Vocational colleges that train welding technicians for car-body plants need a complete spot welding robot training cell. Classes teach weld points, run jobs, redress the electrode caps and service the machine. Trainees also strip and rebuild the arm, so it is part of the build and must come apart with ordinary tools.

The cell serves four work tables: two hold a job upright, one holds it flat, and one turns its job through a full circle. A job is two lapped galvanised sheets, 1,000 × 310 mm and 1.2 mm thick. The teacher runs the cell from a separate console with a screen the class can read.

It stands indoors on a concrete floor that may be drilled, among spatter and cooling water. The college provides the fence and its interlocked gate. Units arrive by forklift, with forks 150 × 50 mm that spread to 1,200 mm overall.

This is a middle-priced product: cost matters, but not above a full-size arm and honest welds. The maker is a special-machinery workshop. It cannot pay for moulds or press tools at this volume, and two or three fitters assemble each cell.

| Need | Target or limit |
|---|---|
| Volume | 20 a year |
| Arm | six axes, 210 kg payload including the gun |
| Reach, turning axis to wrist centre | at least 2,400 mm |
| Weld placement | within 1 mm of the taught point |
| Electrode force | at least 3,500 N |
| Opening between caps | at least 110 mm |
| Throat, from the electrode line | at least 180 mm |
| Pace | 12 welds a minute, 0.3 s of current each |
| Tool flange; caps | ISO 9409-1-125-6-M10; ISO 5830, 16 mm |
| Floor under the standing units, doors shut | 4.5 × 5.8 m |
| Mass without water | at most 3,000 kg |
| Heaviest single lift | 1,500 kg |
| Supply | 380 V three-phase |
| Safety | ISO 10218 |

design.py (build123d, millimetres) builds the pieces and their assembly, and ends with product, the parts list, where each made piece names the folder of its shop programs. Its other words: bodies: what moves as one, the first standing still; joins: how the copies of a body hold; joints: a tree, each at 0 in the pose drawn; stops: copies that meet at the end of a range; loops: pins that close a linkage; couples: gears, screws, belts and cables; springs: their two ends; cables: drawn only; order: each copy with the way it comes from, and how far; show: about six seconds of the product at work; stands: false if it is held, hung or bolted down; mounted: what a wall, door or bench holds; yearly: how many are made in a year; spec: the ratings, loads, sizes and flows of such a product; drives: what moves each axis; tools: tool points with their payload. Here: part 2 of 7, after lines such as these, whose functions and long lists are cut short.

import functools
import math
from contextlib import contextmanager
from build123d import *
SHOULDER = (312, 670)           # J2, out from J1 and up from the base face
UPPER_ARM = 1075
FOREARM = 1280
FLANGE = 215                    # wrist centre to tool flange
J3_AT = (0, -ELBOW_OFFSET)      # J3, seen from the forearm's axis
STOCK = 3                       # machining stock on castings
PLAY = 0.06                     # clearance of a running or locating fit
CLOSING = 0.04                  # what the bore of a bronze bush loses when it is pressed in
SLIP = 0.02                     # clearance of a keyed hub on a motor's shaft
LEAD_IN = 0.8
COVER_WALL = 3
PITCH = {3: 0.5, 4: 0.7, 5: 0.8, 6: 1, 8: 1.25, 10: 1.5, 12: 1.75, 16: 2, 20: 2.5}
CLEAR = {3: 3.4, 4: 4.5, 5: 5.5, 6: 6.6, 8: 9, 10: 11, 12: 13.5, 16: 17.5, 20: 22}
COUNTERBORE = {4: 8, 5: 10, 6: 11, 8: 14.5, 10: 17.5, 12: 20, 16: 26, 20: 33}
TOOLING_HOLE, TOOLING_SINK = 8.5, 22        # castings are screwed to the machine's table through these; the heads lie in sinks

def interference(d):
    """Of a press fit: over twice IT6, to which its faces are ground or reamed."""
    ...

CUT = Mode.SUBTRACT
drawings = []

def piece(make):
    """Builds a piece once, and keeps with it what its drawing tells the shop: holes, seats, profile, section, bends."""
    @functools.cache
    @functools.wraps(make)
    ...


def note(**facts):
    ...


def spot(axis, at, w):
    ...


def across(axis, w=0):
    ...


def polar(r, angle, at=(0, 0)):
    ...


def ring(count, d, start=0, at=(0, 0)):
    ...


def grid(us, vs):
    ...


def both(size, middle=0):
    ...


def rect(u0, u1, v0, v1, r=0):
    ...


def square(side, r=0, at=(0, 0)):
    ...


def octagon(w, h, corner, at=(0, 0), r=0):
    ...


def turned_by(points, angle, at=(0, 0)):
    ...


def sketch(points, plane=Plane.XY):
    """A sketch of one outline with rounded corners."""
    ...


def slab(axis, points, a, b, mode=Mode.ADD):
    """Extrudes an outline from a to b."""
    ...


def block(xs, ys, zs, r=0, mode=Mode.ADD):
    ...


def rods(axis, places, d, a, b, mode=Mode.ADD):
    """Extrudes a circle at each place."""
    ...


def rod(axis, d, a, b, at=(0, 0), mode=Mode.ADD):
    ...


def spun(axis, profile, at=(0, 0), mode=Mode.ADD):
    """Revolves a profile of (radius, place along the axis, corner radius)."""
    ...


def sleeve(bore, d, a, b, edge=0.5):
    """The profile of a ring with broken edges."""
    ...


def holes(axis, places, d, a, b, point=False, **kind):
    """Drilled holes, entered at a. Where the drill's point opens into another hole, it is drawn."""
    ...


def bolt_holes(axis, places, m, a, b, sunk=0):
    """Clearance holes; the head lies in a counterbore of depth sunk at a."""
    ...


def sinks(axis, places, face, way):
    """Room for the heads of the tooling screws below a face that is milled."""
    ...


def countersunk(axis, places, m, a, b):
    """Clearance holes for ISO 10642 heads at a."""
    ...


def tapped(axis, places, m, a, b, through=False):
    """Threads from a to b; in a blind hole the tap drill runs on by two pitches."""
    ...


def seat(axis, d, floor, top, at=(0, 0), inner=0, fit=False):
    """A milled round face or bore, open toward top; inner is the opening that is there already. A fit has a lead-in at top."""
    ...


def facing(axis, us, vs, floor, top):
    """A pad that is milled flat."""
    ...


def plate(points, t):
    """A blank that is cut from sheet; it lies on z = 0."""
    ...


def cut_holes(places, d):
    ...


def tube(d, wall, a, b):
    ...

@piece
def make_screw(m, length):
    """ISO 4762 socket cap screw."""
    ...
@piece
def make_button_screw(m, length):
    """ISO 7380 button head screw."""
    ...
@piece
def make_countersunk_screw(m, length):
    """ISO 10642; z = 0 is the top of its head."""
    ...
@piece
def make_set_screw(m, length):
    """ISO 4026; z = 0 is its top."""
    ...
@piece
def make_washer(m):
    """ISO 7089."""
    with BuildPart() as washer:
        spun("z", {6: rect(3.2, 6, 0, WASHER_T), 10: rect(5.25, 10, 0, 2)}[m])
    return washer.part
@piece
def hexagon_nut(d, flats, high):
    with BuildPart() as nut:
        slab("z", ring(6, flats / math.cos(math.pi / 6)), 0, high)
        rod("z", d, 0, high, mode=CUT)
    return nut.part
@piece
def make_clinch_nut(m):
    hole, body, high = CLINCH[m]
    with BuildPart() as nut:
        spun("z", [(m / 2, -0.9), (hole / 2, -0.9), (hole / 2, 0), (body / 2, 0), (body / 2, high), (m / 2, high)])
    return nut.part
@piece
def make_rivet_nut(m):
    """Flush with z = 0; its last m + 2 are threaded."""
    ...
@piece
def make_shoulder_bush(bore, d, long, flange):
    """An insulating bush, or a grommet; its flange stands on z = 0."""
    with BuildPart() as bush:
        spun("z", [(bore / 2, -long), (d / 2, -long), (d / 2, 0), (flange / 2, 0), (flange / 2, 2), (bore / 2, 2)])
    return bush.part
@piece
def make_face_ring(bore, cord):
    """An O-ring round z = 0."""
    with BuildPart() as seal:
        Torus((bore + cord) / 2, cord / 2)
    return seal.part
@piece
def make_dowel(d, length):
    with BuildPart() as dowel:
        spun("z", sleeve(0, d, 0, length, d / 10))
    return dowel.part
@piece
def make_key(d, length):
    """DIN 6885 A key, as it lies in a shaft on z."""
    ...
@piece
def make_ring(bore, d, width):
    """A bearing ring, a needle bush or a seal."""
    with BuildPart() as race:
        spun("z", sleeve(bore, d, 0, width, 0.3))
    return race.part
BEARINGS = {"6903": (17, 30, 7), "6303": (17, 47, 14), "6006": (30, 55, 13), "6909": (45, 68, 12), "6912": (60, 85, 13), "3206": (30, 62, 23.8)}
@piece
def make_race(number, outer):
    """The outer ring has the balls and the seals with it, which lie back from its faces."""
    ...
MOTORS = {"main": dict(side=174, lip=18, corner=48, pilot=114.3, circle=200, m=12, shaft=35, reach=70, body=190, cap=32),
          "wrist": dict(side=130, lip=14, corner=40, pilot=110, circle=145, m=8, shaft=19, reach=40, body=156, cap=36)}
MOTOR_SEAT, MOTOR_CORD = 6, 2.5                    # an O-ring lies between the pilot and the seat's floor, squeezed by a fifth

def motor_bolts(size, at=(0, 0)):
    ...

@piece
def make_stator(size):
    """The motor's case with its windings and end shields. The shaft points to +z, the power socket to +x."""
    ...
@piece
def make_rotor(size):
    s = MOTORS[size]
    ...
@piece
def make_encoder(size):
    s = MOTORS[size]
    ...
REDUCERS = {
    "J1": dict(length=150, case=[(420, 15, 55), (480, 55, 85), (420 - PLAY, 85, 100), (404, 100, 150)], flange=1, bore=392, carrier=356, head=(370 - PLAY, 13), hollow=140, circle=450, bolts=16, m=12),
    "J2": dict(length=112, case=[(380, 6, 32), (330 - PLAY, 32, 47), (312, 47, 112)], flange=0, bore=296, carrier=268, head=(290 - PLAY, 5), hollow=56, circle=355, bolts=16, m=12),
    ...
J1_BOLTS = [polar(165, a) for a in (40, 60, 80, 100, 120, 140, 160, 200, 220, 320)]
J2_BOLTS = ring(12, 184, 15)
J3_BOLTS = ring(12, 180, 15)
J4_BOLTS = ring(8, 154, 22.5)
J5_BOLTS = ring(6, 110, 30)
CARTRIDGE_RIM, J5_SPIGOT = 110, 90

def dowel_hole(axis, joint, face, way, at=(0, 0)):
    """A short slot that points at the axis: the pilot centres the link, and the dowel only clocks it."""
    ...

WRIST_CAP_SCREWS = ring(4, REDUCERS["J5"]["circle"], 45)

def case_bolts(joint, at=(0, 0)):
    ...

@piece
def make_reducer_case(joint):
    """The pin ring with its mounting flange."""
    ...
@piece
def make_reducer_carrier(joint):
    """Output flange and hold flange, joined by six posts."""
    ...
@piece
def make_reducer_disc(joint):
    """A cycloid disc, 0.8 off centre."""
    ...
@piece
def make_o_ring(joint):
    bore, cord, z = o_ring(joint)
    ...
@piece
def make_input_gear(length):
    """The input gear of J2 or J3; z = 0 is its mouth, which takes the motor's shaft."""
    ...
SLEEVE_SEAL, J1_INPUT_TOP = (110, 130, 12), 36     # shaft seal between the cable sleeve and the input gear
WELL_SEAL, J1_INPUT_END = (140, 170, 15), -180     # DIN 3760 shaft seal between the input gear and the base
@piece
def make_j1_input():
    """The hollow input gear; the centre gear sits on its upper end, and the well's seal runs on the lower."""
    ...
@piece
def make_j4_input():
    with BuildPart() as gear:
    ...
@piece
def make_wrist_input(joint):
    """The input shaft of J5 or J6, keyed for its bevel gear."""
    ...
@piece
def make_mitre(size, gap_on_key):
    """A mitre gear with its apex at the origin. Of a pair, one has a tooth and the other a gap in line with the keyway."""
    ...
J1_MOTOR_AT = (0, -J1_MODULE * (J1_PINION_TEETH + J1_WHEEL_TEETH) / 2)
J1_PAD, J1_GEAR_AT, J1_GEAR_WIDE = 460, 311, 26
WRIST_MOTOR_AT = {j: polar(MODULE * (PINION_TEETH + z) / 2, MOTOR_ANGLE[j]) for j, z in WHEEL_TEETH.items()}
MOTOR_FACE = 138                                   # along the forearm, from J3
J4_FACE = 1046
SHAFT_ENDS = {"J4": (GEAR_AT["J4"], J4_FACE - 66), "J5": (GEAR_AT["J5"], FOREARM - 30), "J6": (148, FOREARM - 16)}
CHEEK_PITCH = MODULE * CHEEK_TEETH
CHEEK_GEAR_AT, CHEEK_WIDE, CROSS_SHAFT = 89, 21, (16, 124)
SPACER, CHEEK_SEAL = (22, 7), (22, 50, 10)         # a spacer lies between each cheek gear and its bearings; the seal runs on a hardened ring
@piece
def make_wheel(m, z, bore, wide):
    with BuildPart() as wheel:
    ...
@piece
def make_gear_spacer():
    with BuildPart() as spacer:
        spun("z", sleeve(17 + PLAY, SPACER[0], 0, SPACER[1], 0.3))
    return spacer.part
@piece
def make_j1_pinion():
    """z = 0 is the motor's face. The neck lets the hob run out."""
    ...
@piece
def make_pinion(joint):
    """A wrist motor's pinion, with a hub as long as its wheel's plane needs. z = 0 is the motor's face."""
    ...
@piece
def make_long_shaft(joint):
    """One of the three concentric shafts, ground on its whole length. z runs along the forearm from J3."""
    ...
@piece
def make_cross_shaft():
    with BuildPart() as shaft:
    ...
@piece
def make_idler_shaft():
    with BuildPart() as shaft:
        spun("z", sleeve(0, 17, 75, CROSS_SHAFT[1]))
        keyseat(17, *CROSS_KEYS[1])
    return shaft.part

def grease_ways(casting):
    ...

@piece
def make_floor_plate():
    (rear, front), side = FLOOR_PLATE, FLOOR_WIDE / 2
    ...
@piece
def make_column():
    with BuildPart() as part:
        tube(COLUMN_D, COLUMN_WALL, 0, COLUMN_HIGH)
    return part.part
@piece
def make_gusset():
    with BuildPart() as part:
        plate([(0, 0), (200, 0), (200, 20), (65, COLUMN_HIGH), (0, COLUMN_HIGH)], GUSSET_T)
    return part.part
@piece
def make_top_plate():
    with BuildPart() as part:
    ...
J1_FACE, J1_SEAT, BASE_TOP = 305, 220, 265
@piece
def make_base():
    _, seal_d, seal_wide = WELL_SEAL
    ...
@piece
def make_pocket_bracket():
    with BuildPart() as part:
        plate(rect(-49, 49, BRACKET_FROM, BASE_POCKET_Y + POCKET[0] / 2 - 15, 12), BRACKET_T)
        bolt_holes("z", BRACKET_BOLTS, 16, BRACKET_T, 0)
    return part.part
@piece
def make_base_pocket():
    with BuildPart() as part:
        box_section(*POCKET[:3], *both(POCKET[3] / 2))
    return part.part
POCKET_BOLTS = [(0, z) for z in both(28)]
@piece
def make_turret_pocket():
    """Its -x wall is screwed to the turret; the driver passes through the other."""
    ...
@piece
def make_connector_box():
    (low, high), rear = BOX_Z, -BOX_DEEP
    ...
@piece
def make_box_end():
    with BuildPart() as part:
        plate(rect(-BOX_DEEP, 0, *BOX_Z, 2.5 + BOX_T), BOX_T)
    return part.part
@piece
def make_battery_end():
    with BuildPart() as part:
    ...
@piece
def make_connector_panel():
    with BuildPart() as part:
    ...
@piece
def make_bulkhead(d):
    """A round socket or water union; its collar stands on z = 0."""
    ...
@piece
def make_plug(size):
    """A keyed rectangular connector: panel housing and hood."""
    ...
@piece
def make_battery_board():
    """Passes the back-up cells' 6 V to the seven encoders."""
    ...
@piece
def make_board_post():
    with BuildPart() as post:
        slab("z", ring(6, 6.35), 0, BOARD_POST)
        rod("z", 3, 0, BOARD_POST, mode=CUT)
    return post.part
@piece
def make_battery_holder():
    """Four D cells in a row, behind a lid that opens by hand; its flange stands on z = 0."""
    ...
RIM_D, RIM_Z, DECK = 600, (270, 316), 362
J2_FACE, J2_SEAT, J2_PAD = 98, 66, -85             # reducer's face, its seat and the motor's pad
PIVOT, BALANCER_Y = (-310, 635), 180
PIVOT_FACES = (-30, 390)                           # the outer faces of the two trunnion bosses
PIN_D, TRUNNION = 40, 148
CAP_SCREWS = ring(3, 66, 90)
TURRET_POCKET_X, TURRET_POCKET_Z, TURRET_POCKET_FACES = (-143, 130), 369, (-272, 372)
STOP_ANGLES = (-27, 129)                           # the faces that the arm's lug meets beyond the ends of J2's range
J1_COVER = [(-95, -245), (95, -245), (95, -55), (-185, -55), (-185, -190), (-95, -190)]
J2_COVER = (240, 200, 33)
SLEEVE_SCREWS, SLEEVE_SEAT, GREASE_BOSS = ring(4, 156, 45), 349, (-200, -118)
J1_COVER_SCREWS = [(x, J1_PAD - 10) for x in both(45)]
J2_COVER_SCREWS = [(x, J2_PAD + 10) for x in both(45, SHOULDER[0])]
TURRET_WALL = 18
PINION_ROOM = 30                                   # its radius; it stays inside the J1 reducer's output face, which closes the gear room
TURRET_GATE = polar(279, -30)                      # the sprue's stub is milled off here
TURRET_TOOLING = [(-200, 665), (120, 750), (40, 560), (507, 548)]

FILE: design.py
@piece
def make_turret():
    near, far = PIVOT_FACES
    with BuildPart() as turret:
        spun("z", [(0, 298 - STOCK), (252, 298 - STOCK, 8), (258, RIM_Z[0]), (RIM_D / 2, RIM_Z[0], 4), (RIM_D / 2, RIM_Z[1], 8), (265, RIM_Z[1] + 6, 30), (215, 340, 30), (195, DECK, 12), (0, DECK)])
        slab("z", [(-250, 30), (150, 30), (225, 190, 40), (225, far - 18, 25), (-250, far - 18, 25)], 300, 302 + TURRET_WALL)      # floor under the balancer
        # side walls that carry the balancer, with a flange along the near one's top
        slab("y", [(-270, 305), (200, 305), (200, 790), (120, 790, 60), (-60, 745, 200), (-320, 682, 40), (-362, 615, 40), (-300, 560, 60)], near, near + TURRET_WALL)
        slab("y", [(150, 797), (120, 790), (-60, 745, 200), (-305, 685), (-300, 663), (-55, 723, 200), (150, 773)], near, near + 52)
        slab("y", [(-250, 305), (225, 305), (225, 410, 30), (-300, 690, 40), (-362, 640, 40), (-290, 520, 80)], far - 18 - TURRET_WALL, far - 18)
        slab("x", rect(near + 5, far - 25, 305, 410), -250, TURRET_WALL - 250)
        rod("y", 96, near - STOCK, BALANCER_Y - TRUNNION - 2, PIVOT)
        rod("y", 96, BALANCER_Y + TRUNNION + 2, far + STOCK, PIVOT)
        slab("y", rect(-50, 40, 690, 715, 5), near - 10, near + 5)                              # pad for a cable bracket
        # shoulder: neck, reducer housing and motor pad
        neck = [(RIM_Z[1] - 6, 110, 285, -150), (400, 135, 325, -85), (470, 150, 350, -45), (560, 160, 380, -28)]
        loft([sketch(rect(a, b, y, J2_SEAT - 4, 22), across("z", z)) for z, a, b, y in neck])
        spun("y", [(0, J2_SEAT + STOCK), (197, J2_SEAT + STOCK), (197, 0, 10), (178, -4, 4), (178, -34, 14), (138, -48, 10), (130, -66, 6), (0, -66)], SHOULDER)
        slab("y", octagon(J2_COVER[0] - 7, J2_COVER[1] - 7, J2_COVER[2] - 1, SHOULDER), J2_PAD - STOCK, -60)
        slab("y", turned_by([(170, 0), (252, 0, 4), (252, -40, 4), (150, -105)], STOP_ANGLES[0], SHOULDER), -12, J2_SEAT - 6)
        slab("y", turned_by([(170, 0), (262, 0, 4), (262, 30, 4), (170, 70)], STOP_ANGLES[1], SHOULDER), -24, 28)
        loft([sketch(rect(a + 22, b - 22, y + 22, J2_SEAT + 30, 12), across("z", z)) for z, a, b, y in [(DECK + 2, 124, 308, -112), neck[1], (462, 149, 347, -48)]], mode=CUT)
        spun("y", [(0, J2_SEAT + STOCK), (162, J2_SEAT + STOCK), (162, -20, 8), (110, -34, 10), (54, -58), (54, J2_PAD - STOCK), (0, J2_PAD - STOCK)], SHOULDER, CUT)
        # J1 motor's pedestal, the dog for a J1 stop that the cell does not have, and pads for the fork pockets
        spun("z", [(0, 320), (84, 320), (72, 375, 20), (72, 420, 15), (88, J1_PAD - 22), (0, J1_PAD - 22)], J1_MOTOR_AT)
        slab("z", square(183, 8, J1_MOTOR_AT), J1_PAD - 22, J1_PAD + STOCK)
        spun("z", [(0, 315), (52, 315), (46, 400, 14), (0, 400)], GREASE_BOSS)
        rod("z", 56, 290, 380, GREASE_BOSS, CUT)
        slab("y", [(280, RIM_Z[0]), (385, RIM_Z[0], 3), (385, 288, 3), (280, RIM_Z[1])], -14, 14)
        for x in TURRET_POCKET_X:
            block(both(48, x), (TURRET_POCKET_FACES[0], TURRET_POCKET_FACES[0] + 34), (300, TURRET_POCKET_Z + 20), 6)
        # gear room, cable arch and cable ways
        rod("z", 272, 290, SLEEVE_SEAT, mode=CUT)
        spun("z", [(0, 290), (PINION_ROOM, 290), (PINION_ROOM, 350), (54, 375), (54, J1_PAD + STOCK), (0, J1_PAD + STOCK)], J1_MOTOR_AT, CUT)
        slab("y", [(-92, DECK), (92, DECK), (92, 500, 60), (-92, 500, 60)], near - 1, near + TURRET_WALL + 1, CUT)
        rod("z", 176, DECK - 1, DECK + STOCK)
        rod("z", 114, 340, DECK + STOCK, mode=CUT)
        note(casting=turret.part)
        seat("z", 56, RIM_Z[0], RIM_Z[0] - STOCK - 1, TURRET_GATE)
        seat("z", 430, 298, 298 - STOCK, inner=272)
        seat("z", 370, J1_FACE, 298, inner=272, fit=True)
        facing("z", both(92), both(92, J1_MOTOR_AT[1]), J1_PAD, J1_PAD + STOCK)
        seat("z", MOTORS["main"]["pilot"], J1_PAD - MOTOR_SEAT, J1_PAD, J1_MOTOR_AT, inner=108, fit=True)
        seat("y", 398, J2_SEAT, J2_SEAT + STOCK, SHOULDER, inner=324)
        seat("y", 330, J2_SEAT - 18, J2_SEAT, SHOULDER, inner=324, fit=True)
        facing("y", both(117, SHOULDER[0]), both(97, SHOULDER[1]), J2_PAD, J2_PAD - STOCK)
        seat("y", MOTORS["main"]["pilot"], J2_PAD + MOTOR_SEAT, J2_PAD, SHOULDER, inner=108, fit=True)
        for face, way in ((near, -1), (far, 1)):
            seat("y", 100, face, face + way * STOCK, PIVOT)
            seat("y", PIN_D, BALANCER_Y + way * (TRUNNION + 1), face, PIVOT, fit=True)
            tapped("y", turned_by(CAP_SCREWS, 0, PIVOT), 6, face, face - way * 14)
        holes("y", TURRET_TOOLING[:3], TOOLING_HOLE, near, near + TURRET_WALL, through=True)
        holes("y", TURRET_TOOLING[3:], TOOLING_HOLE, -12, J2_SEAT - 6, through=True)
        bolt_holes("z", J1_BOLTS, 16, DECK + 14, J1_FACE, sunk=36)
        dowel_hole("z", "J1", J1_FACE, 1)
        grease_ways("turret")
        tapped("z", motor_bolts("main", J1_MOTOR_AT), 12, J1_PAD, J1_PAD - 22, through=True)
        tapped("y", motor_bolts("main", SHOULDER), 12, J2_PAD, J2_PAD + 22)
        tapped("y", case_bolts("J2", SHOULDER), 12, J2_SEAT, J2_SEAT - 26)
        tapped("z", SLEEVE_SCREWS, 5, SLEEVE_SEAT, DECK + STOCK, through=True)
        tapped("y", J1_COVER_SCREWS, 5, J1_MOTOR_AT[1] - 91.5, J1_MOTOR_AT[1] - 79.5)
        tapped("z", J2_COVER_SCREWS, 5, SHOULDER[1] + (J2_COVER[1] - 7) / 2, SHOULDER[1] + (J2_COVER[1] - 7) / 2 - 12)
        for face, way in zip(TURRET_POCKET_FACES, (1, -1)):
            tapped("y", [(x + u, TURRET_POCKET_Z) for x in TURRET_POCKET_X for _, u in POCKET_BOLTS], 12, face, face + way * (23 if way > 0 else TURRET_WALL), through=way < 0)
    return turret.part


@piece
def make_cable_sleeve():
    """Leads the harness through the hollow J1 reducer; z = 0 is the top of its flange."""
    with BuildPart() as part:
        r, end = SLEEVE_SEAL[0] / 2, J1_FACE + J1_INPUT_END - 6 - SLEEVE_SEAT
        spun("z", [(r - 1, end), (r, end + 4), (r, -7), (87, -7), (88, -6), (88, 0), (56.5, 0), (56.5, 19), (55.5, 20), (54, 20), (50, 16), (50, end + 2), (52, end)])
        bolt_holes("z", SLEEVE_SCREWS, 5, 0, -7)
    return part.part


def inset(points, by):
    """An outline, drawn anticlockwise, moved inward."""
    spots = [Vector(p[0], p[1]) for p in points]
    lefts = [Vector(0, 0, 1).cross((q - p).normalized()) for p, q in zip(spots, spots[1:] + spots[:1])]
    moved = [p + (m + n) * (by / (1 + m.dot(n))) for p, m, n in zip(spots, lefts[-1:] + lefts, lefts)]
    return [(p.X, p.Y) for p in moved]


def softened(points, r):
    return [(p[0], p[1], r) for p in points]


@piece
def make_j1_cover():
    low, high = J1_PAD - 20, 713
    with BuildPart() as cover:
        slab("z", softened(J1_COVER, 5), low, high)
        fillet(cover.edges().group_by(Axis.Z)[-1], 3)
        slab("z", softened(inset(J1_COVER, COVER_WALL + 0.5), 4), low, high - COVER_WALL, CUT)
        rods("y", J1_COVER_SCREWS, CLEAR[5], J1_COVER[0][1], J1_COVER[0][1] + 4, CUT)
    return cover.part


@piece
def make_j2_cover():
    outline, end, mouth = octagon(*J2_COVER, SHOULDER), -330, J2_PAD + 19
    with BuildPart() as cover:
        slab("y", softened(outline, 5), end, mouth)
        fillet(cover.edges().group_by(Axis.Y)[0], 3)
        slab("y", softened(inset(outline, COVER_WALL), 3), end + COVER_WALL, mouth, CUT)
        top = SHOULDER[1] + J2_COVER[1] / 2
        rods("z", J2_COVER_SCREWS, 12, top - COVER_WALL - 0.5, top - 1)
        rods("z", J2_COVER_SCREWS, CLEAR[5], top - 4, top, CUT)
        slab("x", rect(J2_PAD - 50, mouth + 10, *both(30, SHOULDER[1]), 9), SHOULDER[0] - 125, SHOULDER[0] - 110, CUT)      # cable notch
    return cover.part


# ================================================================ balancer (origin: its pivot; z along the rod, y along the pivot)
CRANK = 150                                        # the rod's pin from J2
BALANCER_TILT = math.degrees(math.atan2(SHOULDER[1] - PIVOT[1], SHOULDER[0] - PIVOT[0]))
CRANK_AT = polar(CRANK, 180 + BALANCER_TILT)
EYE_AT = math.dist(SHOULDER, PIVOT) - CRANK
CAN_D, CAN_WALL, CAN_ENDS, LID_T, LID_HIGH = 280, 13, (-170, 320), 16, 42
LID_BOLTS = ring(8, 280, 22.5)
ROD_D, DISC_AT, DISC_T, EYE_D, EYE_WIDE, EYE_NECK = 40, -128, 20, 80, 40, 70       # rod, disc and eye
BUSH_D = 46
SPRING = dict(wire=32, outer=246, active_coils=6, free_length=440, fitted_length=CAN_ENDS[1] - 8 - DISC_AT - DISC_T)
PLUG_SCREWS = ring(4, 92, 45)


@piece
def make_balancer_can():
    (rear, front), r = CAN_ENDS, CAN_D / 2
    with BuildPart() as can:
        spun("z", [(35, rear), (r - 18, rear, 12), (r, rear + 45, 40), (r, front - 30), (r, front + STOCK), (r - CAN_WALL - STOCK, front + STOCK), (r - CAN_WALL - STOCK, front - 15), (r - CAN_WALL, front - 25),
                   (r - CAN_WALL, rear + 45, 30), (r - 28, rear + 16, 8), (35, rear + 16)])
        slab("z", softened(ring(8, 314, 22.5), 30), front - 42, front + STOCK)
        rod("z", CAN_D - 2 * CAN_WALL - 2 * STOCK, front - 42, front + STOCK, mode=CUT)
        for side in (1, -1):
            rod("y", 84, side * (r - CAN_WALL + 2), side * TRUNNION)
        note(casting=can.part)
        rod("z", 330, front, front + STOCK, mode=CUT)
        spun("z", [(0, front - 10), (r - CAN_WALL, front - 10), (r - CAN_WALL, front - LEAD_IN), (r - CAN_WALL + LEAD_IN, front), (0, front)], mode=CUT)
        for side in (1, -1):
            holes("y", [(0, 0)], BUSH_D, side * TRUNNION, side * (r - CAN_WALL - 4), through=True, honed=True)
        tapped("z", LID_BOLTS, 10, front, front - 24)
        tapped("z", PLUG_SCREWS, 6, rear, rear + 16, through=True)
    return can.part


@piece
def make_balancer_lid():
    """The front plate. z = 0 is its seat; the spring bears on its spigot."""
    r = CAN_D / 2 - CAN_WALL - PLAY / 2
    with BuildPart() as lid:
        spun("z", [(30.8, -8), (r - 1, -8), (r, -7), (r, 0), (152, 0), (152, LID_T - 3), (149, LID_T), (128, LID_T), (100, LID_HIGH, 70), (30.8, LID_HIGH), (30, LID_HIGH - 0.8), (30, -7.2)])
        bolt_holes("z", LID_BOLTS, 10, LID_T, 0)
    return lid.part


@piece
def make_rod_guide():
    with BuildPart() as bush:
        r, bore = 30 + interference(60) / 2, (ROD_D + PLAY + CLOSING) / 2
        spun("z", [(28, -100), (29, -99), (29, -32), (r, -30), (r, 0), (40, 0), (40, 7), (39, 8), (bore + 1, 8), (bore, 7), (bore, -99), (bore + 1, -100)])
    return bush.part


@piece
def make_balancer_rod():
    """Both ends are M20: one takes the disc's nut, the other goes into the eye."""
    rear, front = DISC_AT - 22, EYE_AT - EYE_NECK
    with BuildPart() as part:
        spun("z", [(0, rear), (8.5, rear), (10, rear + 1.5), (10, DISC_AT + DISC_T), (ROD_D / 2 - 1, DISC_AT + DISC_T), (ROD_D / 2, DISC_AT + DISC_T + 1), (ROD_D / 2, front - 1), (ROD_D / 2 - 1, front),
                   (10, front), (10, front + 30.5), (8.5, front + 32), (0, front + 32)])
        note(threads=[(20, rear, DISC_AT + 6), (20, front + 32, front + 5)])
    return part.part


@piece
def make_spring_disc():
    with BuildPart() as disc:
        spun("z", [(10.5, 0), (108, 0), (119, 10), (119, DISC_T), (89, DISC_T), (89, DISC_T + 8), (87, DISC_T + 10), (22, DISC_T + 10), (21, DISC_T + 9), (21, DISC_T), (10.5, DISC_T)])
    return disc.part


@piece
def make_balancer_spring():
    with BuildPart() as spring:
        tube(SPRING["outer"], SPRING["wire"], 0, SPRING["fitted_length"])
    return spring.part


@piece
def make_rod_eye():
    """z is the pin's axis; the rod comes from -x."""
    with BuildPart() as eye:
        slab("z", [(-EYE_NECK, -22, 2), (-45, -22, 20), (-25, -EYE_D / 2, 20), (EYE_D / 2, -EYE_D / 2, 38), (EYE_D / 2, EYE_D / 2, 38), (-25, EYE_D / 2, 20), (-45, 22, 20), (-EYE_NECK, 22, 2)], *both(EYE_WIDE / 2))
        note(blank=eye.part)
        seat("z", BUSH_D, -EYE_WIDE / 2, EYE_WIDE / 2, fit=True)
        tapped("x", [(0, 0)], 20, -EYE_NECK, 36 - EYE_NECK)
        holes("x", [(0, 0)], 20.5, -EYE_NECK, 6 - EYE_NECK)
    return eye.part


@piece
def make_pivot_bush():
    with BuildPart() as bush:
        spun("z", sleeve(PIN_D + PLAY + CLOSING, BUSH_D + interference(BUSH_D), 0, 20))
    return bush.part


PIN_CAP, CRANK_PLUG_AT = 11, 1                     # the crank pin's grease plug lies sunk in its cap


def grease_bore(face, outlet):
    """M10 for a grease plug in a pin's end. The tap drill runs on to a cross hole under the bush, square to the load"""
    holes("z", [(0, 0)], 10, face, face - 14, tap=10, through=False, drilled=face - outlet)
    rod("z", 10 - PITCH[10], face, outlet, mode=CUT)
    holes("y", [(0, outlet + 1)], 5, -PIN_D / 2, PIN_D / 2, through=True)


@piece
def make_trunnion_pin():
    """z = 0 is the underside of its cap."""
    r = (PIN_D - SLIP) / 2
    with BuildPart() as pin:
        spun("z", [(0, -82), (r - 1.5, -82), (r, -80), (r, 0), (44, 0), (44, 9), (42, PIN_CAP), (0, PIN_CAP)])
        bolt_holes("z", CAP_SCREWS, 6, PIN_CAP, 0, sunk=6.5)
        grease_bore(PIN_CAP, -72)
    return pin.part


ARM_HUB = (94, 262)
CRANK_SCREW = (0, 31)


@piece
def make_crank_pin():
    r, long = (PIN_D - SLIP) / 2, ARM_HUB[1] - 128
    with BuildPart() as pin:
        spun("z", [(0, -long), (r - 1.5, -long), (r, 2 - long), (r, 0), (39, 0), (39, 9), (37, PIN_CAP), (0, PIN_CAP)])
        bolt_holes("z", [CRANK_SCREW, (0, -CRANK_SCREW[1])], 6, PIN_CAP, 0, sunk=6.5)
        holes("z", [(0, 0)], COUNTERBORE[10], PIN_CAP, CRANK_PLUG_AT, flat=True)
        grease_bore(CRANK_PLUG_AT, BALANCER_Y - ARM_HUB[1])
    return pin.part


# ================================================================ upper arm (origin: J2)
J3_FACE, ARM_SIDE, ARM_WALL = 246, 335, 13
# sections along the arm: height, rear, front, inner face, outer face
ARM_ROWS = [(0, -150, 176, 99, 258), (100, -130, 190, 99, 288), (190, -88, 195, 99, 324), (290, -58, 198, 100, ARM_SIDE), (400, -54, 199, 118, ARM_SIDE), (510, -54, 200, 144, ARM_SIDE),
            (620, -54, 200, 170, ARM_SIDE), (720, -54, 200, 186, ARM_SIDE), (810, -56, 198, 198, ARM_SIDE), (900, -78, 191, 212, ARM_SIDE), (990, -114, 174, 234, 332), (UPPER_ARM, -140, 150, 245, 326)]
ARM_WINDOWS = [(72, 440), (72, 720)]
CLAMP_AT = [(72, 290), (72, 930)]
CLAMP_SCREWS = [(u, 0) for u in both(36)]
J3_IN_ARM = (0, UPPER_ARM)
J3_LUG_TOP, J3_LUG_Y = 895, 152
J3_STOPS = (-234, 80)                              # at these angles the elbow's dog lies flat on the lug's tail and on its top
DOG_X, DOG_T, DOG_TOP = (106, 152), 37, 168
STAND_ANGLE, STAND_Y, STAND_PAD = 40, 275, 162      # the conduit's stand on the arm's head
STAND_FOOT = Plane(spot("y", polar(STAND_PAD, STAND_ANGLE, J3_IN_ARM), STAND_Y), x_dir=spot("y", polar(1, STAND_ANGLE - 90), 0), z_dir=spot("y", polar(1, STAND_ANGLE), 0))


def j3_dog(angle, wider=0):
    """The outline of the elbow's stop dog about J3, as the arm sees it at this angle."""
    face = J3_LUG_TOP - UPPER_ARM
    return turned_by(rect(DOG_X[0], DOG_X[1] + wider, face, face + DOG_T, 6), J3_STOPS[1] - angle)


def arm_body(wall):
    edge = 26 - wall
    return loft([sketch(softened(octagon(b - a - 2 * wall, far - near - 2 * wall, edge * 0.7, ((a + b) / 2, (near + far) / 2)), edge * 0.6), across("z", z)) for z, a, b, near, far in ARM_ROWS], mode=Mode.PRIVATE)

@piece
def make_upper_arm():
    near, far = ARM_HUB
    with BuildPart() as room:
        add(arm_body(ARM_WALL))
        rod("y", 272, 0, 400, mode=CUT)
        rod("y", 364, 0, J3_FACE + 14, J3_IN_ARM, CUT)
        rod("y", 256, 0, 400, J3_IN_ARM, CUT)
        slab("y", rect(-250, 250, -10, 45), 0, 400, CUT)
        slab("y", rect(-250, 250, UPPER_ARM - 50, UPPER_ARM + 10), 0, 400, CUT)
    with BuildPart() as arm:
        add(arm_body(0))
        rod("y", 336, 100, J3_FACE - 4 - STOCK, J3_IN_ARM, CUT)                                # room for the J3 reducer
        spun("y", [(0, near - STOCK), (178, near - STOCK), (178, far, 16), (0, far)])
        spun("y", [(0, J3_FACE - 4 - STOCK), (156, J3_FACE - 4 - STOCK), (156, 329, 12), (0, 329)], J3_IN_ARM)
        rod("y", 90, 110, far + STOCK, CRANK_AT)
        slab("y", turned_by([(200, -34, 4), (268, -34, 6), (268, 34, 6), (200, 34, 4)], 59), 4, 112)      # J2 stop lug
        slab("y", rect(100, 170, 822, J3_LUG_TOP, 6), J3_LUG_Y, 215)                            # J3 stop lug
        slab("y", [*turned_by(j3_dog(J3_STOPS[0], 20)[2:], 0, J3_IN_ARM), (120, 888), (120, 858)], J3_LUG_Y, 222)      # its tail
        extrude(sketch(rect(-46, 46, -22, 22, 5), STAND_FOOT), amount=-25)
        for x, z in CLAMP_AT:
            slab("y", rect(*both(46, x), *both(22, z), 8), ARM_SIDE - 10, ARM_SIDE + 4 + STOCK)
        add(room.part, mode=CUT)
        spun("y", [(0, 138 + STOCK), (116, 138 + STOCK, 6), (126, 340), (0, 340)], mode=CUT)      # wells for the bolt heads
        spun("y", [(0, 278 + STOCK), (110, 278 + STOCK, 6), (114, 340), (0, 340)], J3_IN_ARM, CUT)
        rod("y", 90, near - STOCK, 145, mode=CUT)
        rod("y", 90, J3_FACE - 10, 285, J3_IN_ARM, CUT)
        slab("y", [(-104, -200), (-104, 60), (-130, 200), (-260, 200), (-260, -200)], *both(EYE_WIDE / 2 + 3, BALANCER_Y), CUT)      # slot for the rod's eye
        slab("y", rect(-110, -90, *both(68)), *both(EYE_WIDE / 2 + 3, BALANCER_Y), CUT)         # its floor ends blunt at the well
        for x, z in ARM_WINDOWS:
            slab("y", rect(*both(30, x), *both(60, z), 29), ARM_SIDE - 25, ARM_SIDE + 5, CUT)
        note(casting=arm.part)
        seat("y", 360, near, near - STOCK, inner=90)
        seat("y", 290, J2_FACE, near, inner=90, fit=True)
        seat("y", 316, J3_FACE - 4, J3_FACE - 4 - STOCK, J3_IN_ARM, inner=90)
        seat("y", 250, J3_FACE, J3_FACE - 4, J3_IN_ARM, inner=90, fit=True)
        seat("y", 92, far, far + 4 * STOCK, CRANK_AT)
        holes("y", [CRANK_AT], PIN_D, far, 124, point=True, honed=True)
        bolt_holes("y", J2_BOLTS, 16, 138 + STOCK, J2_FACE, sunk=STOCK)
        bolt_holes("y", turned_by(J3_BOLTS, 0, J3_IN_ARM), 12, 278 + STOCK, J3_FACE, sunk=STOCK)
        dowel_hole("y", "J2", J2_FACE, 1)
        dowel_hole("y", "J3", J3_FACE, 1, J3_IN_ARM)
        sinks("y", J2_BOLTS, J2_FACE, 1)
        sinks("y", turned_by(J3_BOLTS, 0, J3_IN_ARM), J3_FACE, 1)
        tapped("y", turned_by([CRANK_SCREW, (0, -CRANK_SCREW[1])], 0, CRANK_AT), 6, far, far - 14)
        for x, z in CLAMP_AT:
            facing("y", both(47, x), both(23, z), ARM_SIDE + 4, ARM_SIDE + 4 + STOCK)
            tapped("y", turned_by(CLAMP_SCREWS, 0, (x, z)), 6, ARM_SIDE + 4, ARM_SIDE - 14, through=True)
        for at in CLAMP_SCREWS:
            mouth = STAND_FOOT.shift_origin(STAND_FOOT.from_local_coords(at))
            for d, depth in ((6, 16), (5, 18)):
                extrude(sketch(square(d, d / 2), mouth), amount=-depth, mode=CUT)
            drawings[-1]["holes"].append(dict(at=tuple(mouth.origin), along=tuple(-mouth.z_dir), d=6, depth=16, tap=6, through=False))
    return arm.part


CONDUIT_D, CLAMP_RISE, STAND_RISE = 42, 38, 132


@piece
def saddle(rise):
    """It stands on z = 0; the conduit runs along y."""
    half = CONDUIT_D / 2 + 7
    neck = half if rise < 60 else 14
    waist = lambda side: [(side * neck, 8, 1), *([(side * neck, rise - 40, 10), (side * half, rise - 22, 10)] if neck < half else []), (side * half, rise + half, 8)]
    with BuildPart() as clamp:
        slab("y", [(-45, 0), (45, 0), (45, 8), *waist(1), *waist(-1)[::-1], (-45, 8)], -20, 20)
        rod("y", CONDUIT_D + 2, -20, 20, (0, rise), CUT)
        rods("z", CLAMP_SCREWS, CLEAR[6], 0, 8, CUT)
    return clamp.part


def make_conduit_clamp():
    return saddle(CLAMP_RISE)


def make_conduit_stand():
    return saddle(STAND_RISE)


@piece
def make_can_plug():
    with BuildPart() as part:
        plate(square(112, 56), 3.04)
        cut_holes(PLUG_SCREWS, CLEAR[6])
    return part.part


# ================================================================ elbow (origin: on the forearm's axis, over J3)
J3_SEAT, J3_PAD, GEAR_CASE = 190, 15, 248
FOREARM_BOLTS, FOREARM_DOWEL, FOREARM_SPIGOT = ring(8, 260, 22.5), (130, 0), 170
SPIGOT_PLAY = 0.16                                 # both its faces are milled round, not bored
PLATE_Y, PLATE_Z = (-150, 142), (-150, 140)
ELBOW_SIDE = -42
JUNCTION = [(116, -348), (195, -348), (276, -255), (276, -166), (116, -166)]
JUNCTION_FACE = -128
JUNCTION_SCREWS = [(146, -330), (146, -182), (262, -182)]
JUNCTION_PLUGS, SOCKET_SCREWS = [(215, -200), (215, -244)], [(u, 0) for u in both(35)]
HOOD_SCREWS = [(MOTOR_FACE + 15, y) for y in (-70, 100)]
COVER_FOOT_SCREWS, COVER_TAB_SCREWS = [(x, J3_PAD + 12) for x in both(30)], [(MOTOR_FACE + 15, z) for z in both(34)]
ELBOW_TOOLING = [(188, -305), (188, -208), (212, -250)]
CONDUIT_ENTRY, LEAD_WAY = (88, -222), (14, -205)
MOTOR_PAD = 120


@piece
def make_elbow():
    with BuildPart() as elbow:
        slab("x", rect(*PLATE_Y, *PLATE_Z, 14), MOTOR_FACE + STOCK, MOTOR_FACE + 28)
        for at in WRIST_MOTOR_AT.values():
            slab("x", square(MOTOR_PAD, 10, at), MOTOR_FACE - STOCK, MOTOR_FACE + STOCK)
        spun("x", [(0, MOTOR_FACE + 20), (126, MOTOR_FACE + 20), (126, 208, 6), (143, 220, 4), (143, GEAR_CASE + STOCK), (0, GEAR_CASE + STOCK)])
        rods("x", [WRIST_MOTOR_AT["J4"], WRIST_MOTOR_AT["J5"]], 88, MOTOR_FACE + 20, GEAR_CASE - 8)
        box = lambda front: [(132, -345, 8), (front - 58, -345, 15), (front, -268, 15), (front, -166, 8), (240, -150), (240, -100), (MOTOR_FACE + 8, -100), (MOTOR_FACE + 8, -152), (132, -152)]
        loft([sketch(box(front), across("y", y)) for front, y in ((280, ELBOW_SIDE), (252, 138))], ruled=True)
        slab("y", square(183, 10, J3_AT), J3_PAD - STOCK, 85)
        slab("y", rect(60, 140, -310, -160), J3_PAD + 28, 120)
        spun("y", [(0, 68), (95, 68), (150, 100, 15), (163, 125, 10), (163, J3_SEAT + STOCK), (0, J3_SEAT + STOCK)], J3_AT)
        slab("y", turned_by(j3_dog(0), 0, J3_AT), 120, DOG_TOP)                                # J3 stop dog
        # pads for equipment on the side and the top, and the grease plugs
        slab("y", rect(214, 236, -48, 48, 10), -152, -120)
        slab("z", rect(214, 236, -55, 55, 10), 120, 150)
        rods("y", [(204, z) for z in both(72)], 34, -148, -100)
        # rooms: gears, J3 reducer, and the cable way through the box
        spun("x", [(0, MOTOR_FACE + 17), (108, MOTOR_FACE + 17, 6), (108, 215, 8), (FOREARM_SPIGOT / 2 - STOCK, 230), (FOREARM_SPIGOT / 2 - STOCK, GEAR_CASE + STOCK), (0, GEAR_CASE + STOCK)], mode=CUT)
        rods("x", list(WRIST_MOTOR_AT.values()), 58, MOTOR_FACE - STOCK, 230, CUT)
        spun("y", [(0, J3_SEAT + STOCK), (139, J3_SEAT + STOCK), (139, 126, 8), (66, 92, 15), (54, 45), (54, J3_PAD - STOCK), (0, J3_PAD - STOCK)], J3_AT, CUT)
        room = lambda front: [(166, -324, 10), (front - 44, -324, 10), (front, -262, 10), (front, -192, 10), (166, -192, 10)]
        loft([sketch(room(front), across("y", y)) for front, y in ((262, ELBOW_SIDE), (238, 120))], ruled=True, mode=CUT)
        slab("y", rect(168, 212, -205, -128, 10), ELBOW_SIDE + 14, 118, CUT)
        slab("y", rect(100, 180, -294, -176, 12), J3_PAD + 44, 93, CUT)
        rod("x", 52, 220, 285, CONDUIT_ENTRY, CUT)
        slab("x", rect(*both(24, LEAD_WAY[0]), *both(20, LEAD_WAY[1] - 8), 10), 128, 175, CUT)
        note(casting=elbow.part)
        seat("x", 288, GEAR_CASE, GEAR_CASE + STOCK, inner=164)
        seat("x", FOREARM_SPIGOT, GEAR_CASE - 10, GEAR_CASE, inner=164, fit=True)
        seat("x", BEARINGS["6903"][1], SHAFT_ENDS["J6"][0], MOTOR_FACE + 17, fit=True)
        seat("x", 24, SHAFT_ENDS["J6"][0] - 1, SHAFT_ENDS["J6"][0])
        for y, z in WRIST_MOTOR_AT.values():
            facing("x", both(MOTOR_PAD / 2, y), both(MOTOR_PAD / 2, z), MOTOR_FACE, MOTOR_FACE - STOCK)
        for at in WRIST_MOTOR_AT.values():
            seat("x", MOTORS["wrist"]["pilot"], MOTOR_FACE + MOTOR_SEAT, MOTOR_FACE, at, inner=58, fit=True)
            tapped("x", motor_bolts("wrist", at), 8, MOTOR_FACE, MOTOR_FACE + 13)
        seat("y", 330, J3_SEAT, J3_SEAT + STOCK, J3_AT, inner=278)
        seat("y", 284, J3_SEAT - 18, J3_SEAT, J3_AT, inner=278, fit=True)
        facing("y", both(92), both(92, J3_AT[1]), J3_PAD, J3_PAD - STOCK)
        seat("y", MOTORS["main"]["pilot"], J3_PAD + MOTOR_SEAT, J3_PAD, J3_AT, inner=108, fit=True)
        holes("y", ELBOW_TOOLING, TOOLING_HOLE, 138, 120, through=True)
        tapped("x", FOREARM_BOLTS, 12, GEAR_CASE, GEAR_CASE - 21)
        holes("x", [FOREARM_DOWEL], 10, GEAR_CASE, GEAR_CASE - 13, ream=True)
        grease_ways("elbow")
        tapped("y", case_bolts("J3", J3_AT), 10, J3_SEAT, J3_SEAT - 22)
        tapped("y", motor_bolts("main", J3_AT), 12, J3_PAD, J3_PAD + 22)
        tapped("y", JUNCTION_SCREWS, 5, ELBOW_SIDE, ELBOW_SIDE + 14)
        tapped("y", [(225, z) for z in both(34)], 8, -152, -140)
        tapped("z", [(225, y) for y in both(40)], 8, 150, 138)
        tapped("z", HOOD_SCREWS, 5, PLATE_Z[1], PLATE_Z[1] - 12)
        tapped("z", COVER_FOOT_SCREWS, 5, J3_AT[1] - 91.5, J3_AT[1] - 77.5)
        tapped("y", COVER_TAB_SCREWS, 5, PLATE_Y[0], PLATE_Y[0] + 12)
    return elbow.part


COVER_SIDE, COVER_SEAM, COVER_LEDGE, HOOD_REAR = -218, -146, -122, -62
HOOD_TOP, HOOD_MOUTH = PLATE_Z[1] + COVER_WALL + 0.5, MOTOR_FACE + 24


@piece
def make_elbow_hood():
    """Covers the three wrist motors from above, from behind and from the arm's side."""
    # parted from the side cover to fit the printer
    far, near, low = PLATE_Y[1] + COVER_WALL + 0.5, COVER_SEAM + 0.5, COVER_LEDGE + 0.5
    with BuildPart() as hood:
        slab("x", [(near, low), (far, low), (far, HOOD_TOP, 5), (near, HOOD_TOP)], HOOD_REAR, HOOD_MOUTH)
        slab("x", [(near, low), (far - COVER_WALL, low), (far - COVER_WALL, HOOD_TOP - COVER_WALL, 2), (near, HOOD_TOP - COVER_WALL)], HOOD_REAR + COVER_WALL, HOOD_MOUTH, CUT)
        rod("y", 334, 68, far, J3_AT, CUT)
        rods("z", HOOD_SCREWS, 14, PLATE_Z[1], HOOD_TOP - 1)
        rods("z", HOOD_SCREWS, CLEAR[5], PLATE_Z[1], HOOD_TOP, CUT)
    return hood.part


@piece
def make_elbow_cover():
    """The side of the hood, with a trough round the J3 motor."""
    low, pad, mouth = -405, J3_AT[1] - 91.5, J3_PAD + 24
    trough = [(-45, low), (95, low), (95, COVER_LEDGE), (HOOD_REAR, COVER_LEDGE), (-97, COVER_LEDGE - 6), (-97, -352)]
    side = [(COVER_SIDE, -162), (COVER_SEAM, -162), (COVER_SEAM, HOOD_TOP), (COVER_SIDE, 74)]
    with BuildPart() as cover:
        slab("y", [(u, v, 4 * (v < COVER_LEDGE)) for u, v in trough], COVER_SIDE, mouth)
        slab("x", side, HOOD_REAR, MOTOR_FACE)
        slab("y", inset(trough, COVER_WALL), COVER_SIDE + COVER_WALL, mouth, CUT)
        slab("x", [(COVER_SEAM, z + COVER_WALL * (z > 0)) if y > COVER_SIDE / 2 + COVER_SEAM / 2 else (y, z) for y, z in inset(side, COVER_WALL)], HOOD_REAR + COVER_WALL, MOTOR_FACE - COVER_WALL, CUT)
        block((HOOD_REAR + COVER_WALL, 96), (COVER_SEAM, mouth), (-136, COVER_LEDGE), mode=CUT)      # open under the J5 motor
        slab("x", rect(-60, mouth + 20, -176, COVER_LEDGE, 10), 90, 96, CUT)                   # way for the J3 motor's leads
        slab("y", rect(MOTOR_FACE - COVER_WALL, HOOD_MOUTH + 2, -48, 48, 1), PLATE_Y[0] - COVER_WALL, PLATE_Y[0])      # tab on the motor plate
        rods("y", COVER_TAB_SCREWS, CLEAR[5], PLATE_Y[0] - COVER_WALL, PLATE_Y[0], CUT)
        block((-42, 60), (mouth - COVER_WALL, mouth), (low + 1, pad))                          # rib and foot on the motor pad
        block((-42, 60), (J3_PAD + 2, mouth), (pad - 5, pad))
        rods("z", COVER_FOOT_SCREWS, CLEAR[5], pad - 5, pad, CUT)
        rods("z", COVER_FOOT_SCREWS, 11, low, low + COVER_WALL, CUT)
    return cover.part


@piece
def make_junction_box():
    with BuildPart() as box:
        slab("y", softened(JUNCTION, 5), JUNCTION_FACE, ELBOW_SIDE)
        slab("y", softened(inset(JUNCTION, COVER_WALL), 3), JUNCTION_FACE + COVER_WALL, ELBOW_SIDE, CUT)
        rods("y", JUNCTION_SCREWS, 17, JUNCTION_FACE + 1, ELBOW_SIDE)
        rods("y", JUNCTION_SCREWS, 10.5, JUNCTION_FACE, ELBOW_SIDE - 6, CUT)
        rods("y", JUNCTION_SCREWS, CLEAR[5], ELBOW_SIDE - 6, ELBOW_SIDE, CUT)
        for x, z in JUNCTION_PLUGS:
            slab("y", rect(*both(30, x), *both(13, z), 3), JUNCTION_FACE, JUNCTION_FACE + COVER_WALL, CUT)
            rods("y", turned_by(SOCKET_SCREWS, 0, (x, z)), CLEAR[3], JUNCTION_FACE, JUNCTION_FACE + COVER_WALL, CUT)
        rods("y", [(150, -272), (150, -304)], 20, JUNCTION_FACE - 6, JUNCTION_FACE)             # air fittings' bosses
    return box.part


@piece
def make_tool_socket():
    """A grey rectangular socket; its tail passes through the box's wall."""
    with BuildPart() as socket:
        slab("z", rect(-40, 40, -20, 20, 4), 0, 30)
        slab("z", rect(-29.5, 29.5, -12.5, 12.5, 3), -10, 0)
        bolt_holes("z", SOCKET_SCREWS, 3, 30, 0)
        rods("z", SOCKET_SCREWS, 6.5, 4, 30, CUT)
    return socket.part


@piece
def make_lead_grommet():
    """Edging for the elbow's lead way."""
    with BuildPart() as grommet:
        slab("z", rect(-24.2, 24.2, -20.2, 20.2, 10), 0, 12)
        slab("z", rect(-22.6, 22.6, -18, 18, 8), 0, 12, CUT)
    return grommet.part


# ================================================================ forearm (origin as the elbow's)
FOREARM_D, FOREARM_WALL = 150, 11
NOSE = J4_FACE - REDUCERS["J4"]["case"][0][2]
FOREARM_BOSSES = (423, 591, 757)
HARNESS_D, HARNESS_AT, CLIP_X, CLIP_PAD = 32, (96, -35), (507, 850), 77      # the gun's harness and its clips
OUTER_BEARING_AT, FOREARM_FLANGE = 244, GEAR_CASE + 23


@piece
def make_forearm():
    r, bore = FOREARM_D / 2, FOREARM_D / 2 - FOREARM_WALL
    with BuildPart() as arm:
        spun("x", [(28, GEAR_CASE - 8), (FOREARM_SPIGOT / 2 + STOCK, GEAR_CASE - 8), (FOREARM_SPIGOT / 2 + STOCK, GEAR_CASE - STOCK), (145, GEAR_CASE - STOCK), (145, 274, 5), (108, 276, 10), (r + 3, 322, 60), (r + 0.6, 380, 200),
                   (r + 0.1, 507), (r - 0.3, 674), (r - 0.6, 898, 50), (88, 935, 20), (92, 952, 6), (107, 957, 6), (107, NOSE + STOCK), (84, NOSE + STOCK), (84, NOSE - 34, 6), (73, 935, 20), (bore, 895, 50), (bore, 322, 50), (84, 280, 8), (44, 268, 8), (28, 268)])
        for x in FOREARM_BOSSES:
            slab("z", rect(*both(14, x), -44, 44, 13), r - 22, r + 7)
        rod("x", 2 * bore, 380, 850, mode=CUT)
        rods("y", [(x, 0) for x in CLIP_X], 22, r - 4, CLIP_PAD)
        note(casting=arm.part)
        slab("x", square(320), GEAR_CASE - STOCK, GEAR_CASE, CUT)
        rod("x", 320, GEAR_CASE - 8, GEAR_CASE - STOCK, mode=CUT)
        spun("x", [(28, GEAR_CASE - 8), ((FOREARM_SPIGOT - SPIGOT_PLAY) / 2, GEAR_CASE - 8), ((FOREARM_SPIGOT - SPIGOT_PLAY) / 2, GEAR_CASE), (28, GEAR_CASE)])
        drawings[-1]["seats"].append(dict(at=(GEAR_CASE - 8, 0, 0), up=(-1, 0, 0), d=292, depth=8, boss=FOREARM_SPIGOT - SPIGOT_PLAY))
        seat("x", BEARINGS["6909"][1], OUTER_BEARING_AT + 12, GEAR_CASE - 8, inner=56, fit=True)
        seat("x", 216, NOSE, NOSE + STOCK, inner=168)
        seat("x", 174, NOSE - 14, NOSE, inner=168, fit=True)
        bolt_holes("x", FOREARM_BOLTS, 12, FOREARM_FLANGE + 7, GEAR_CASE, sunk=7)
        sinks("x", FOREARM_BOLTS, GEAR_CASE, 1)
        holes("x", [FOREARM_DOWEL], 10, GEAR_CASE, GEAR_CASE + 16, ream=True)
        tapped("x", case_bolts("J4"), 6, NOSE, NOSE - 16)
        tapped("z", grid(FOREARM_BOSSES, both(30)), 8, r + 7, r - 5)
        tapped("y", [(x, 0) for x in CLIP_X], 6, CLIP_PAD, bore - 0.5, through=True)
    return arm.part


@piece
def make_harness_clip():
    with BuildPart() as clip:
        block((-10, 10), (CLIP_PAD, CLIP_PAD + 4), (HARNESS_AT[1], 9))
        rod("x", HARNESS_D + 8, -10, 10, HARNESS_AT)
        rod("x", HARNESS_D, -10, 10, HARNESS_AT, CUT)
        rod("y", CLEAR[6], CLIP_PAD, CLIP_PAD + 4, mode=CUT)
    return clip.part


# ================================================================ wrist (origin: its centre)
HUB_FACE, HUB_SIDE, NECK_D = J4_FACE - FOREARM, 63, 125
HUB_FLANGE, HUB_STEP = HUB_FACE + 29, 67            # the turned face under the screws' heads, and its inner radius
CARTRIDGE_D, CARTRIDGE_END = 80, -54
FORK_FACE, DISC_Y, CHEEK_Y, CHEEK_R = FLANGE - REDUCERS["J6"]["case"][0][2], (-85, -66), (66, 82, 112, 129), 54
CHEEK_SHAFTS = [(k * CHEEK_PITCH, 0) for k in range(3)]
CHEEK_SCREWS = [(-45, 0), (2 * CHEEK_PITCH + 45, 0)] + grid((15, 2 * CHEEK_PITCH - 15), both(45))
CHEEK_DOWELS = [(CHEEK_PITCH, z) for z in both(45)]      # they bring the cover's bearings in line with the fork's
# The fork is carried on both sides of the hub: by the J5 reducer, and under the cheek by a hollow journal in a ball bearing
SUPPORT_AT, JOURNAL_SEAT, JOURNAL_FLANGE, JOURNAL_FACE = HUB_SIDE - BEARINGS["6912"][2], 62, 67, CHEEK_Y[1] + 3
JOURNAL_BOSS = JOURNAL_FACE + 2
FIRST_BEARING_AT, CHEEK_SEAL_AT = HUB_SIDE - BEARINGS["6303"][2], JOURNAL_FACE - CHEEK_SEAL[2]
CAP_END = -149


@piece
def make_wrist_hub():
    r = NECK_D / 2
    with BuildPart() as hub:
        spun("x", [(0, HUB_FACE - STOCK), (90, HUB_FACE - STOCK), (90, HUB_FLANGE + STOCK), (r + 5, HUB_FLANGE + STOCK, 2), (r, HUB_FLANGE + 14, 8), (r, -20), (0, -20)])
        spun("y", [(0, -HUB_SIDE - STOCK), (68, -HUB_SIDE - STOCK), (68, HUB_SIDE + STOCK), (0, HUB_SIDE + STOCK)])
        spun("x", [(0, HUB_FACE - STOCK), (CARTRIDGE_D / 2 - STOCK, HUB_FACE - STOCK), (CARTRIDGE_D / 2 - STOCK, HUB_FACE + 44), (44, HUB_FACE + 52), (44, -72), (39, -60), (39, 0), (0, 0)], mode=CUT)
        spun("y", [(0, -HUB_SIDE - STOCK), (42, -HUB_SIDE - STOCK), (42, 46, 5), (36, 46), (36, HUB_SIDE + STOCK), (0, HUB_SIDE + STOCK)], mode=CUT)
        note(casting=hub.part)
        spun("x", [(HUB_STEP, HUB_FLANGE, 0.8), (91, HUB_FLANGE), (91, HUB_FLANGE + 6), (HUB_STEP, HUB_FLANGE + 6)], mode=CUT)
        seat("x", 186, HUB_FACE, HUB_FACE - STOCK, inner=74)
        seat("x", CARTRIDGE_RIM, HUB_FACE + 6, HUB_FACE, inner=74, fit=True)
        seat("x", CARTRIDGE_D, HUB_FACE + 50, HUB_FACE + 6, inner=74, fit=True)
        seat("y", 142, -HUB_SIDE, -HUB_SIDE - STOCK, inner=84)
        seat("y", J5_SPIGOT, 4 - HUB_SIDE, -HUB_SIDE, inner=84, fit=True)
        seat("y", 142, HUB_SIDE, HUB_SIDE + STOCK, inner=72)
        seat("y", BEARINGS["6912"][1], SUPPORT_AT, HUB_SIDE, inner=72, fit=True)
        seat("y", 79, 45, SUPPORT_AT, inner=72)
        bolt_holes("x", J4_BOLTS, 10, HUB_FLANGE, HUB_FACE)
        tapped("y", J5_BOLTS, 12, -HUB_SIDE, 24 - HUB_SIDE)
        dowel_hole("x", "J4", HUB_FACE, 1)
        dowel_hole("y", "J5", -HUB_SIDE, 1)
        grease_ways("hub")
    return hub.part


@piece
def make_bevel_cartridge():
    """Carries the middle shaft's bearing; its rim centres the hub on the J4 reducer."""
    (_, d, wide), rim, r = BEARINGS["6006"], (CARTRIDGE_RIM - PLAY) / 2, (CARTRIDGE_D - PLAY) / 2
    with BuildPart() as part:
        spun("z", [(24, HUB_FACE - 4), (rim - 0.5, HUB_FACE - 4), (rim, HUB_FACE - 3.5), (rim, HUB_FACE + 5.5), (rim - 0.5, HUB_FACE + 6), (r, HUB_FACE + 6), (r, HUB_FACE + 50), (36, HUB_FACE + 58), (36, CARTRIDGE_END - 1), (35, CARTRIDGE_END),
                   (d / 2 + 0.5, CARTRIDGE_END), (d / 2, CARTRIDGE_END - 0.5), (d / 2, CARTRIDGE_END - wide), (24, CARTRIDGE_END - wide)])
    return part.part


def cheek_outline(r):
    return rect(-r, 2 * CHEEK_PITCH + r, -r, r, r)

@piece
def make_wrist_fork():
    (outer, inner), (near, wall, rim, _), last = DISC_Y, CHEEK_Y, CHEEK_SHAFTS[-1]
    with BuildPart() as fork:
        rod("y", 216, outer - STOCK, inner)
        slab("y", [(30, -102), (FORK_FACE - 10, -64), (FORK_FACE - 10, 64), (30, 102)], outer + 1, inner)
        slab("y", cheek_outline(CHEEK_R), near, rim + STOCK)
        slab("y", [(90, -18), (150, -68, 10), (FORK_FACE - 8, -68), (FORK_FACE - 8, 68), (150, 68, 10), (90, 18)], inner - 8, near + 14)
        rod("y", 66, inner - 8, near + 8, last)
        spun("x", [(0, 92), (14, 92), (97, 153, 12), (97, FORK_FACE + STOCK), (0, FORK_FACE + STOCK)])
        rod("y", 166, outer - STOCK, inner + 3, mode=CUT)
        spun("x", [(0, 98), (20, 98), (27, 116), (70, 152), (70, FORK_FACE + STOCK), (0, FORK_FACE + STOCK)], mode=CUT)
        rod("y", 48, -10, near - 2, last, CUT)
        rod("y", 40, near - 4, wall, last, CUT)
        slab("y", cheek_outline(36), wall, rim + STOCK, CUT)
        rod("y", 74, wall, JOURNAL_BOSS)
        rod("y", JOURNAL_SEAT - 2 * STOCK, near - 4, JOURNAL_BOSS, mode=CUT)
        note(casting=fork.part)
        seat("y", 218, outer, outer - STOCK, inner=166)
        seat("y", 172, inner + 3, outer, inner=166, fit=True)
        facing("y", (-CHEEK_R - 1, last[0] + CHEEK_R + 1), both(CHEEK_R + 1), rim, rim + STOCK)
        seat("y", JOURNAL_FLANGE + 1, JOURNAL_FACE, JOURNAL_BOSS, inner=JOURNAL_SEAT - 2 * STOCK)
        seat("y", JOURNAL_SEAT, near - 1, JOURNAL_FACE, inner=JOURNAL_SEAT - 2 * STOCK, fit=True)
        seat("y", BEARINGS["6903"][1], wall - 7, wall, CHEEK_SHAFTS[1], fit=True)
        seat("y", 24, wall - 8, wall - 7, CHEEK_SHAFTS[1])
        seat("y", BEARINGS["6303"][1], wall - 14, wall, last, inner=40, fit=True)
        seat("y", 44, near - 4, wall - 14, last, inner=40)
        seat("x", 196, FORK_FACE, FORK_FACE + STOCK, inner=140)
        seat("x", 146, FORK_FACE - 12, FORK_FACE, inner=140, fit=True)
        tapped("y", case_bolts("J5"), 8, outer, inner, through=True)
        countersunk("y", WRIST_CAP_SCREWS, 5, inner, outer)
        tapped("x", case_bolts("J6"), 6, FORK_FACE, FORK_FACE - 16)
        tapped("y", CHEEK_SCREWS, 6, rim, rim - 14)
        holes("y", CHEEK_DOWELS, 6, rim, rim - 11, ream=True)
    return fork.part


@piece
def make_wrist_journal():
    """Pressed into the fork's cheek, and set in the hub's bearing with retaining compound. It holds the first cross shaft's bearing and seal; z is the wrist's y."""
    r, fit, flange = (BEARINGS["6912"][0] - SLIP) / 2, (JOURNAL_SEAT + interference(JOURNAL_SEAT)) / 2, JOURNAL_FLANGE / 2
    race, seal, end, near, top = BEARINGS["6303"][1] / 2, CHEEK_SEAL[1] / 2, FIRST_BEARING_AT - 3, CHEEK_Y[0], JOURNAL_FACE + 2.5
    with BuildPart() as journal:
        spun("z", [(22, end), (r - 1, end), (r, end + 2), (r, near - 1), (fit - 0.5, near - 1), (fit, near), (fit, JOURNAL_FACE), (flange, JOURNAL_FACE), (flange, top - 0.5), (flange - 0.5, top),
                   (seal + 1, top), (seal, top - 2), (seal, CHEEK_SEAL_AT), (race + 0.5, CHEEK_SEAL_AT), (race + 0.5, HUB_SIDE + 1), (race, HUB_SIDE), (race, FIRST_BEARING_AT), (22, FIRST_BEARING_AT)])
    return journal.part


@piece
def make_cheek_cover():
    _, _, rim, side = CHEEK_Y
    with BuildPart() as cover:
        slab("y", cheek_outline(CHEEK_R), rim, side)
        note(blank=cover.part)
        for at in CHEEK_SHAFTS:
            seat("y", BEARINGS["6903"][1], CROSS_SHAFT[1], rim, at, fit=True)
            seat("y", 24, CROSS_SHAFT[1] + 1, CROSS_SHAFT[1], at)
        bolt_holes("y", CHEEK_SCREWS, 6, side, rim, sunk=7)
        holes("y", CHEEK_DOWELS, 6 + SLIP, rim, rim + 11, ream=True)
        grease_ways("cheek")
    return cover.part


@piece
def make_wrist_cap():
    """Closes the J5 reducer; z = 0 is its seat on the case's flange."""
    high = DISC_Y[0] - 20 - CAP_END
    with BuildPart() as cap:
        spun("z", [(88, 0), (106, 0), (107, 1), (107, high, 14), (0, high), (0, high - 8), (87, high - 8, 1), (87, 1)])
        tapped("z", WRIST_CAP_SCREWS, 5, 0, 14)
    return cap.part


# ================================================================ servo gun (origin: the tool flange's face; x toward the tips)
GUN_PLATE, SIDE_AT, HANGER_AT = 15.88, 59, 84      # the inner faces of the side plates and the hanger plates
INSULATOR_T, BRACKET_BACK = 5, 25
ELECTRODE_Z, MOVING_TIP, FIXED_TIP = -195, 827, 953
STROKE = FIXED_TIP - MOVING_TIP
OVERTRAVEL = 12                                    # the rod can go this far past new caps, for their wear and the frame's spring
EAR_BOLTS = [(42, z) for z in (-49, 0, 49)]
HANGER_BOSS = (450, 4)
HANGER_BOLTS = ring(4, 92, 0, HANGER_BOSS)
TIE_T = 19.05
TOP_TIE, LOW_TIE = (136, 136 + TIE_T), (-65 - TIE_T, -65)
TOP_TIE_BOLTS = [(x, sum(TOP_TIE) / 2) for x in (336, 382, 425, 470)]
LOW_TIE_BOLTS = [(x, sum(LOW_TIE) / 2) for x in (338, 382, 425, 470)]
TRANSFORMER_BOLTS = grid((300, 404), both(42))
HOOK_T, SHANK_X, SHANK_D, SHANK_BORE, CAP_D, CAP_LONG = 36, 1036, 34, 9, 16, 23
SHANK_BEND = 54                                    # the tightest bend that this tube bears
HOOK_BOLTS = {10: [(x, 131) for x in (602, 676)], 16: [(x, 74) for x in (606, 674)]}
HOUSING_X, HOUSING_Z = (368, 502), (-268, -122)
HOUSING_BOLTS = grid((388, 482), (-256, -134))
GUN_MOTOR_FACE, PUSH_ROD, GUIDE_PIN_X = 273, (350, 630), 524
ADAPTOR_BOLTS = ring(4, 92, 45)
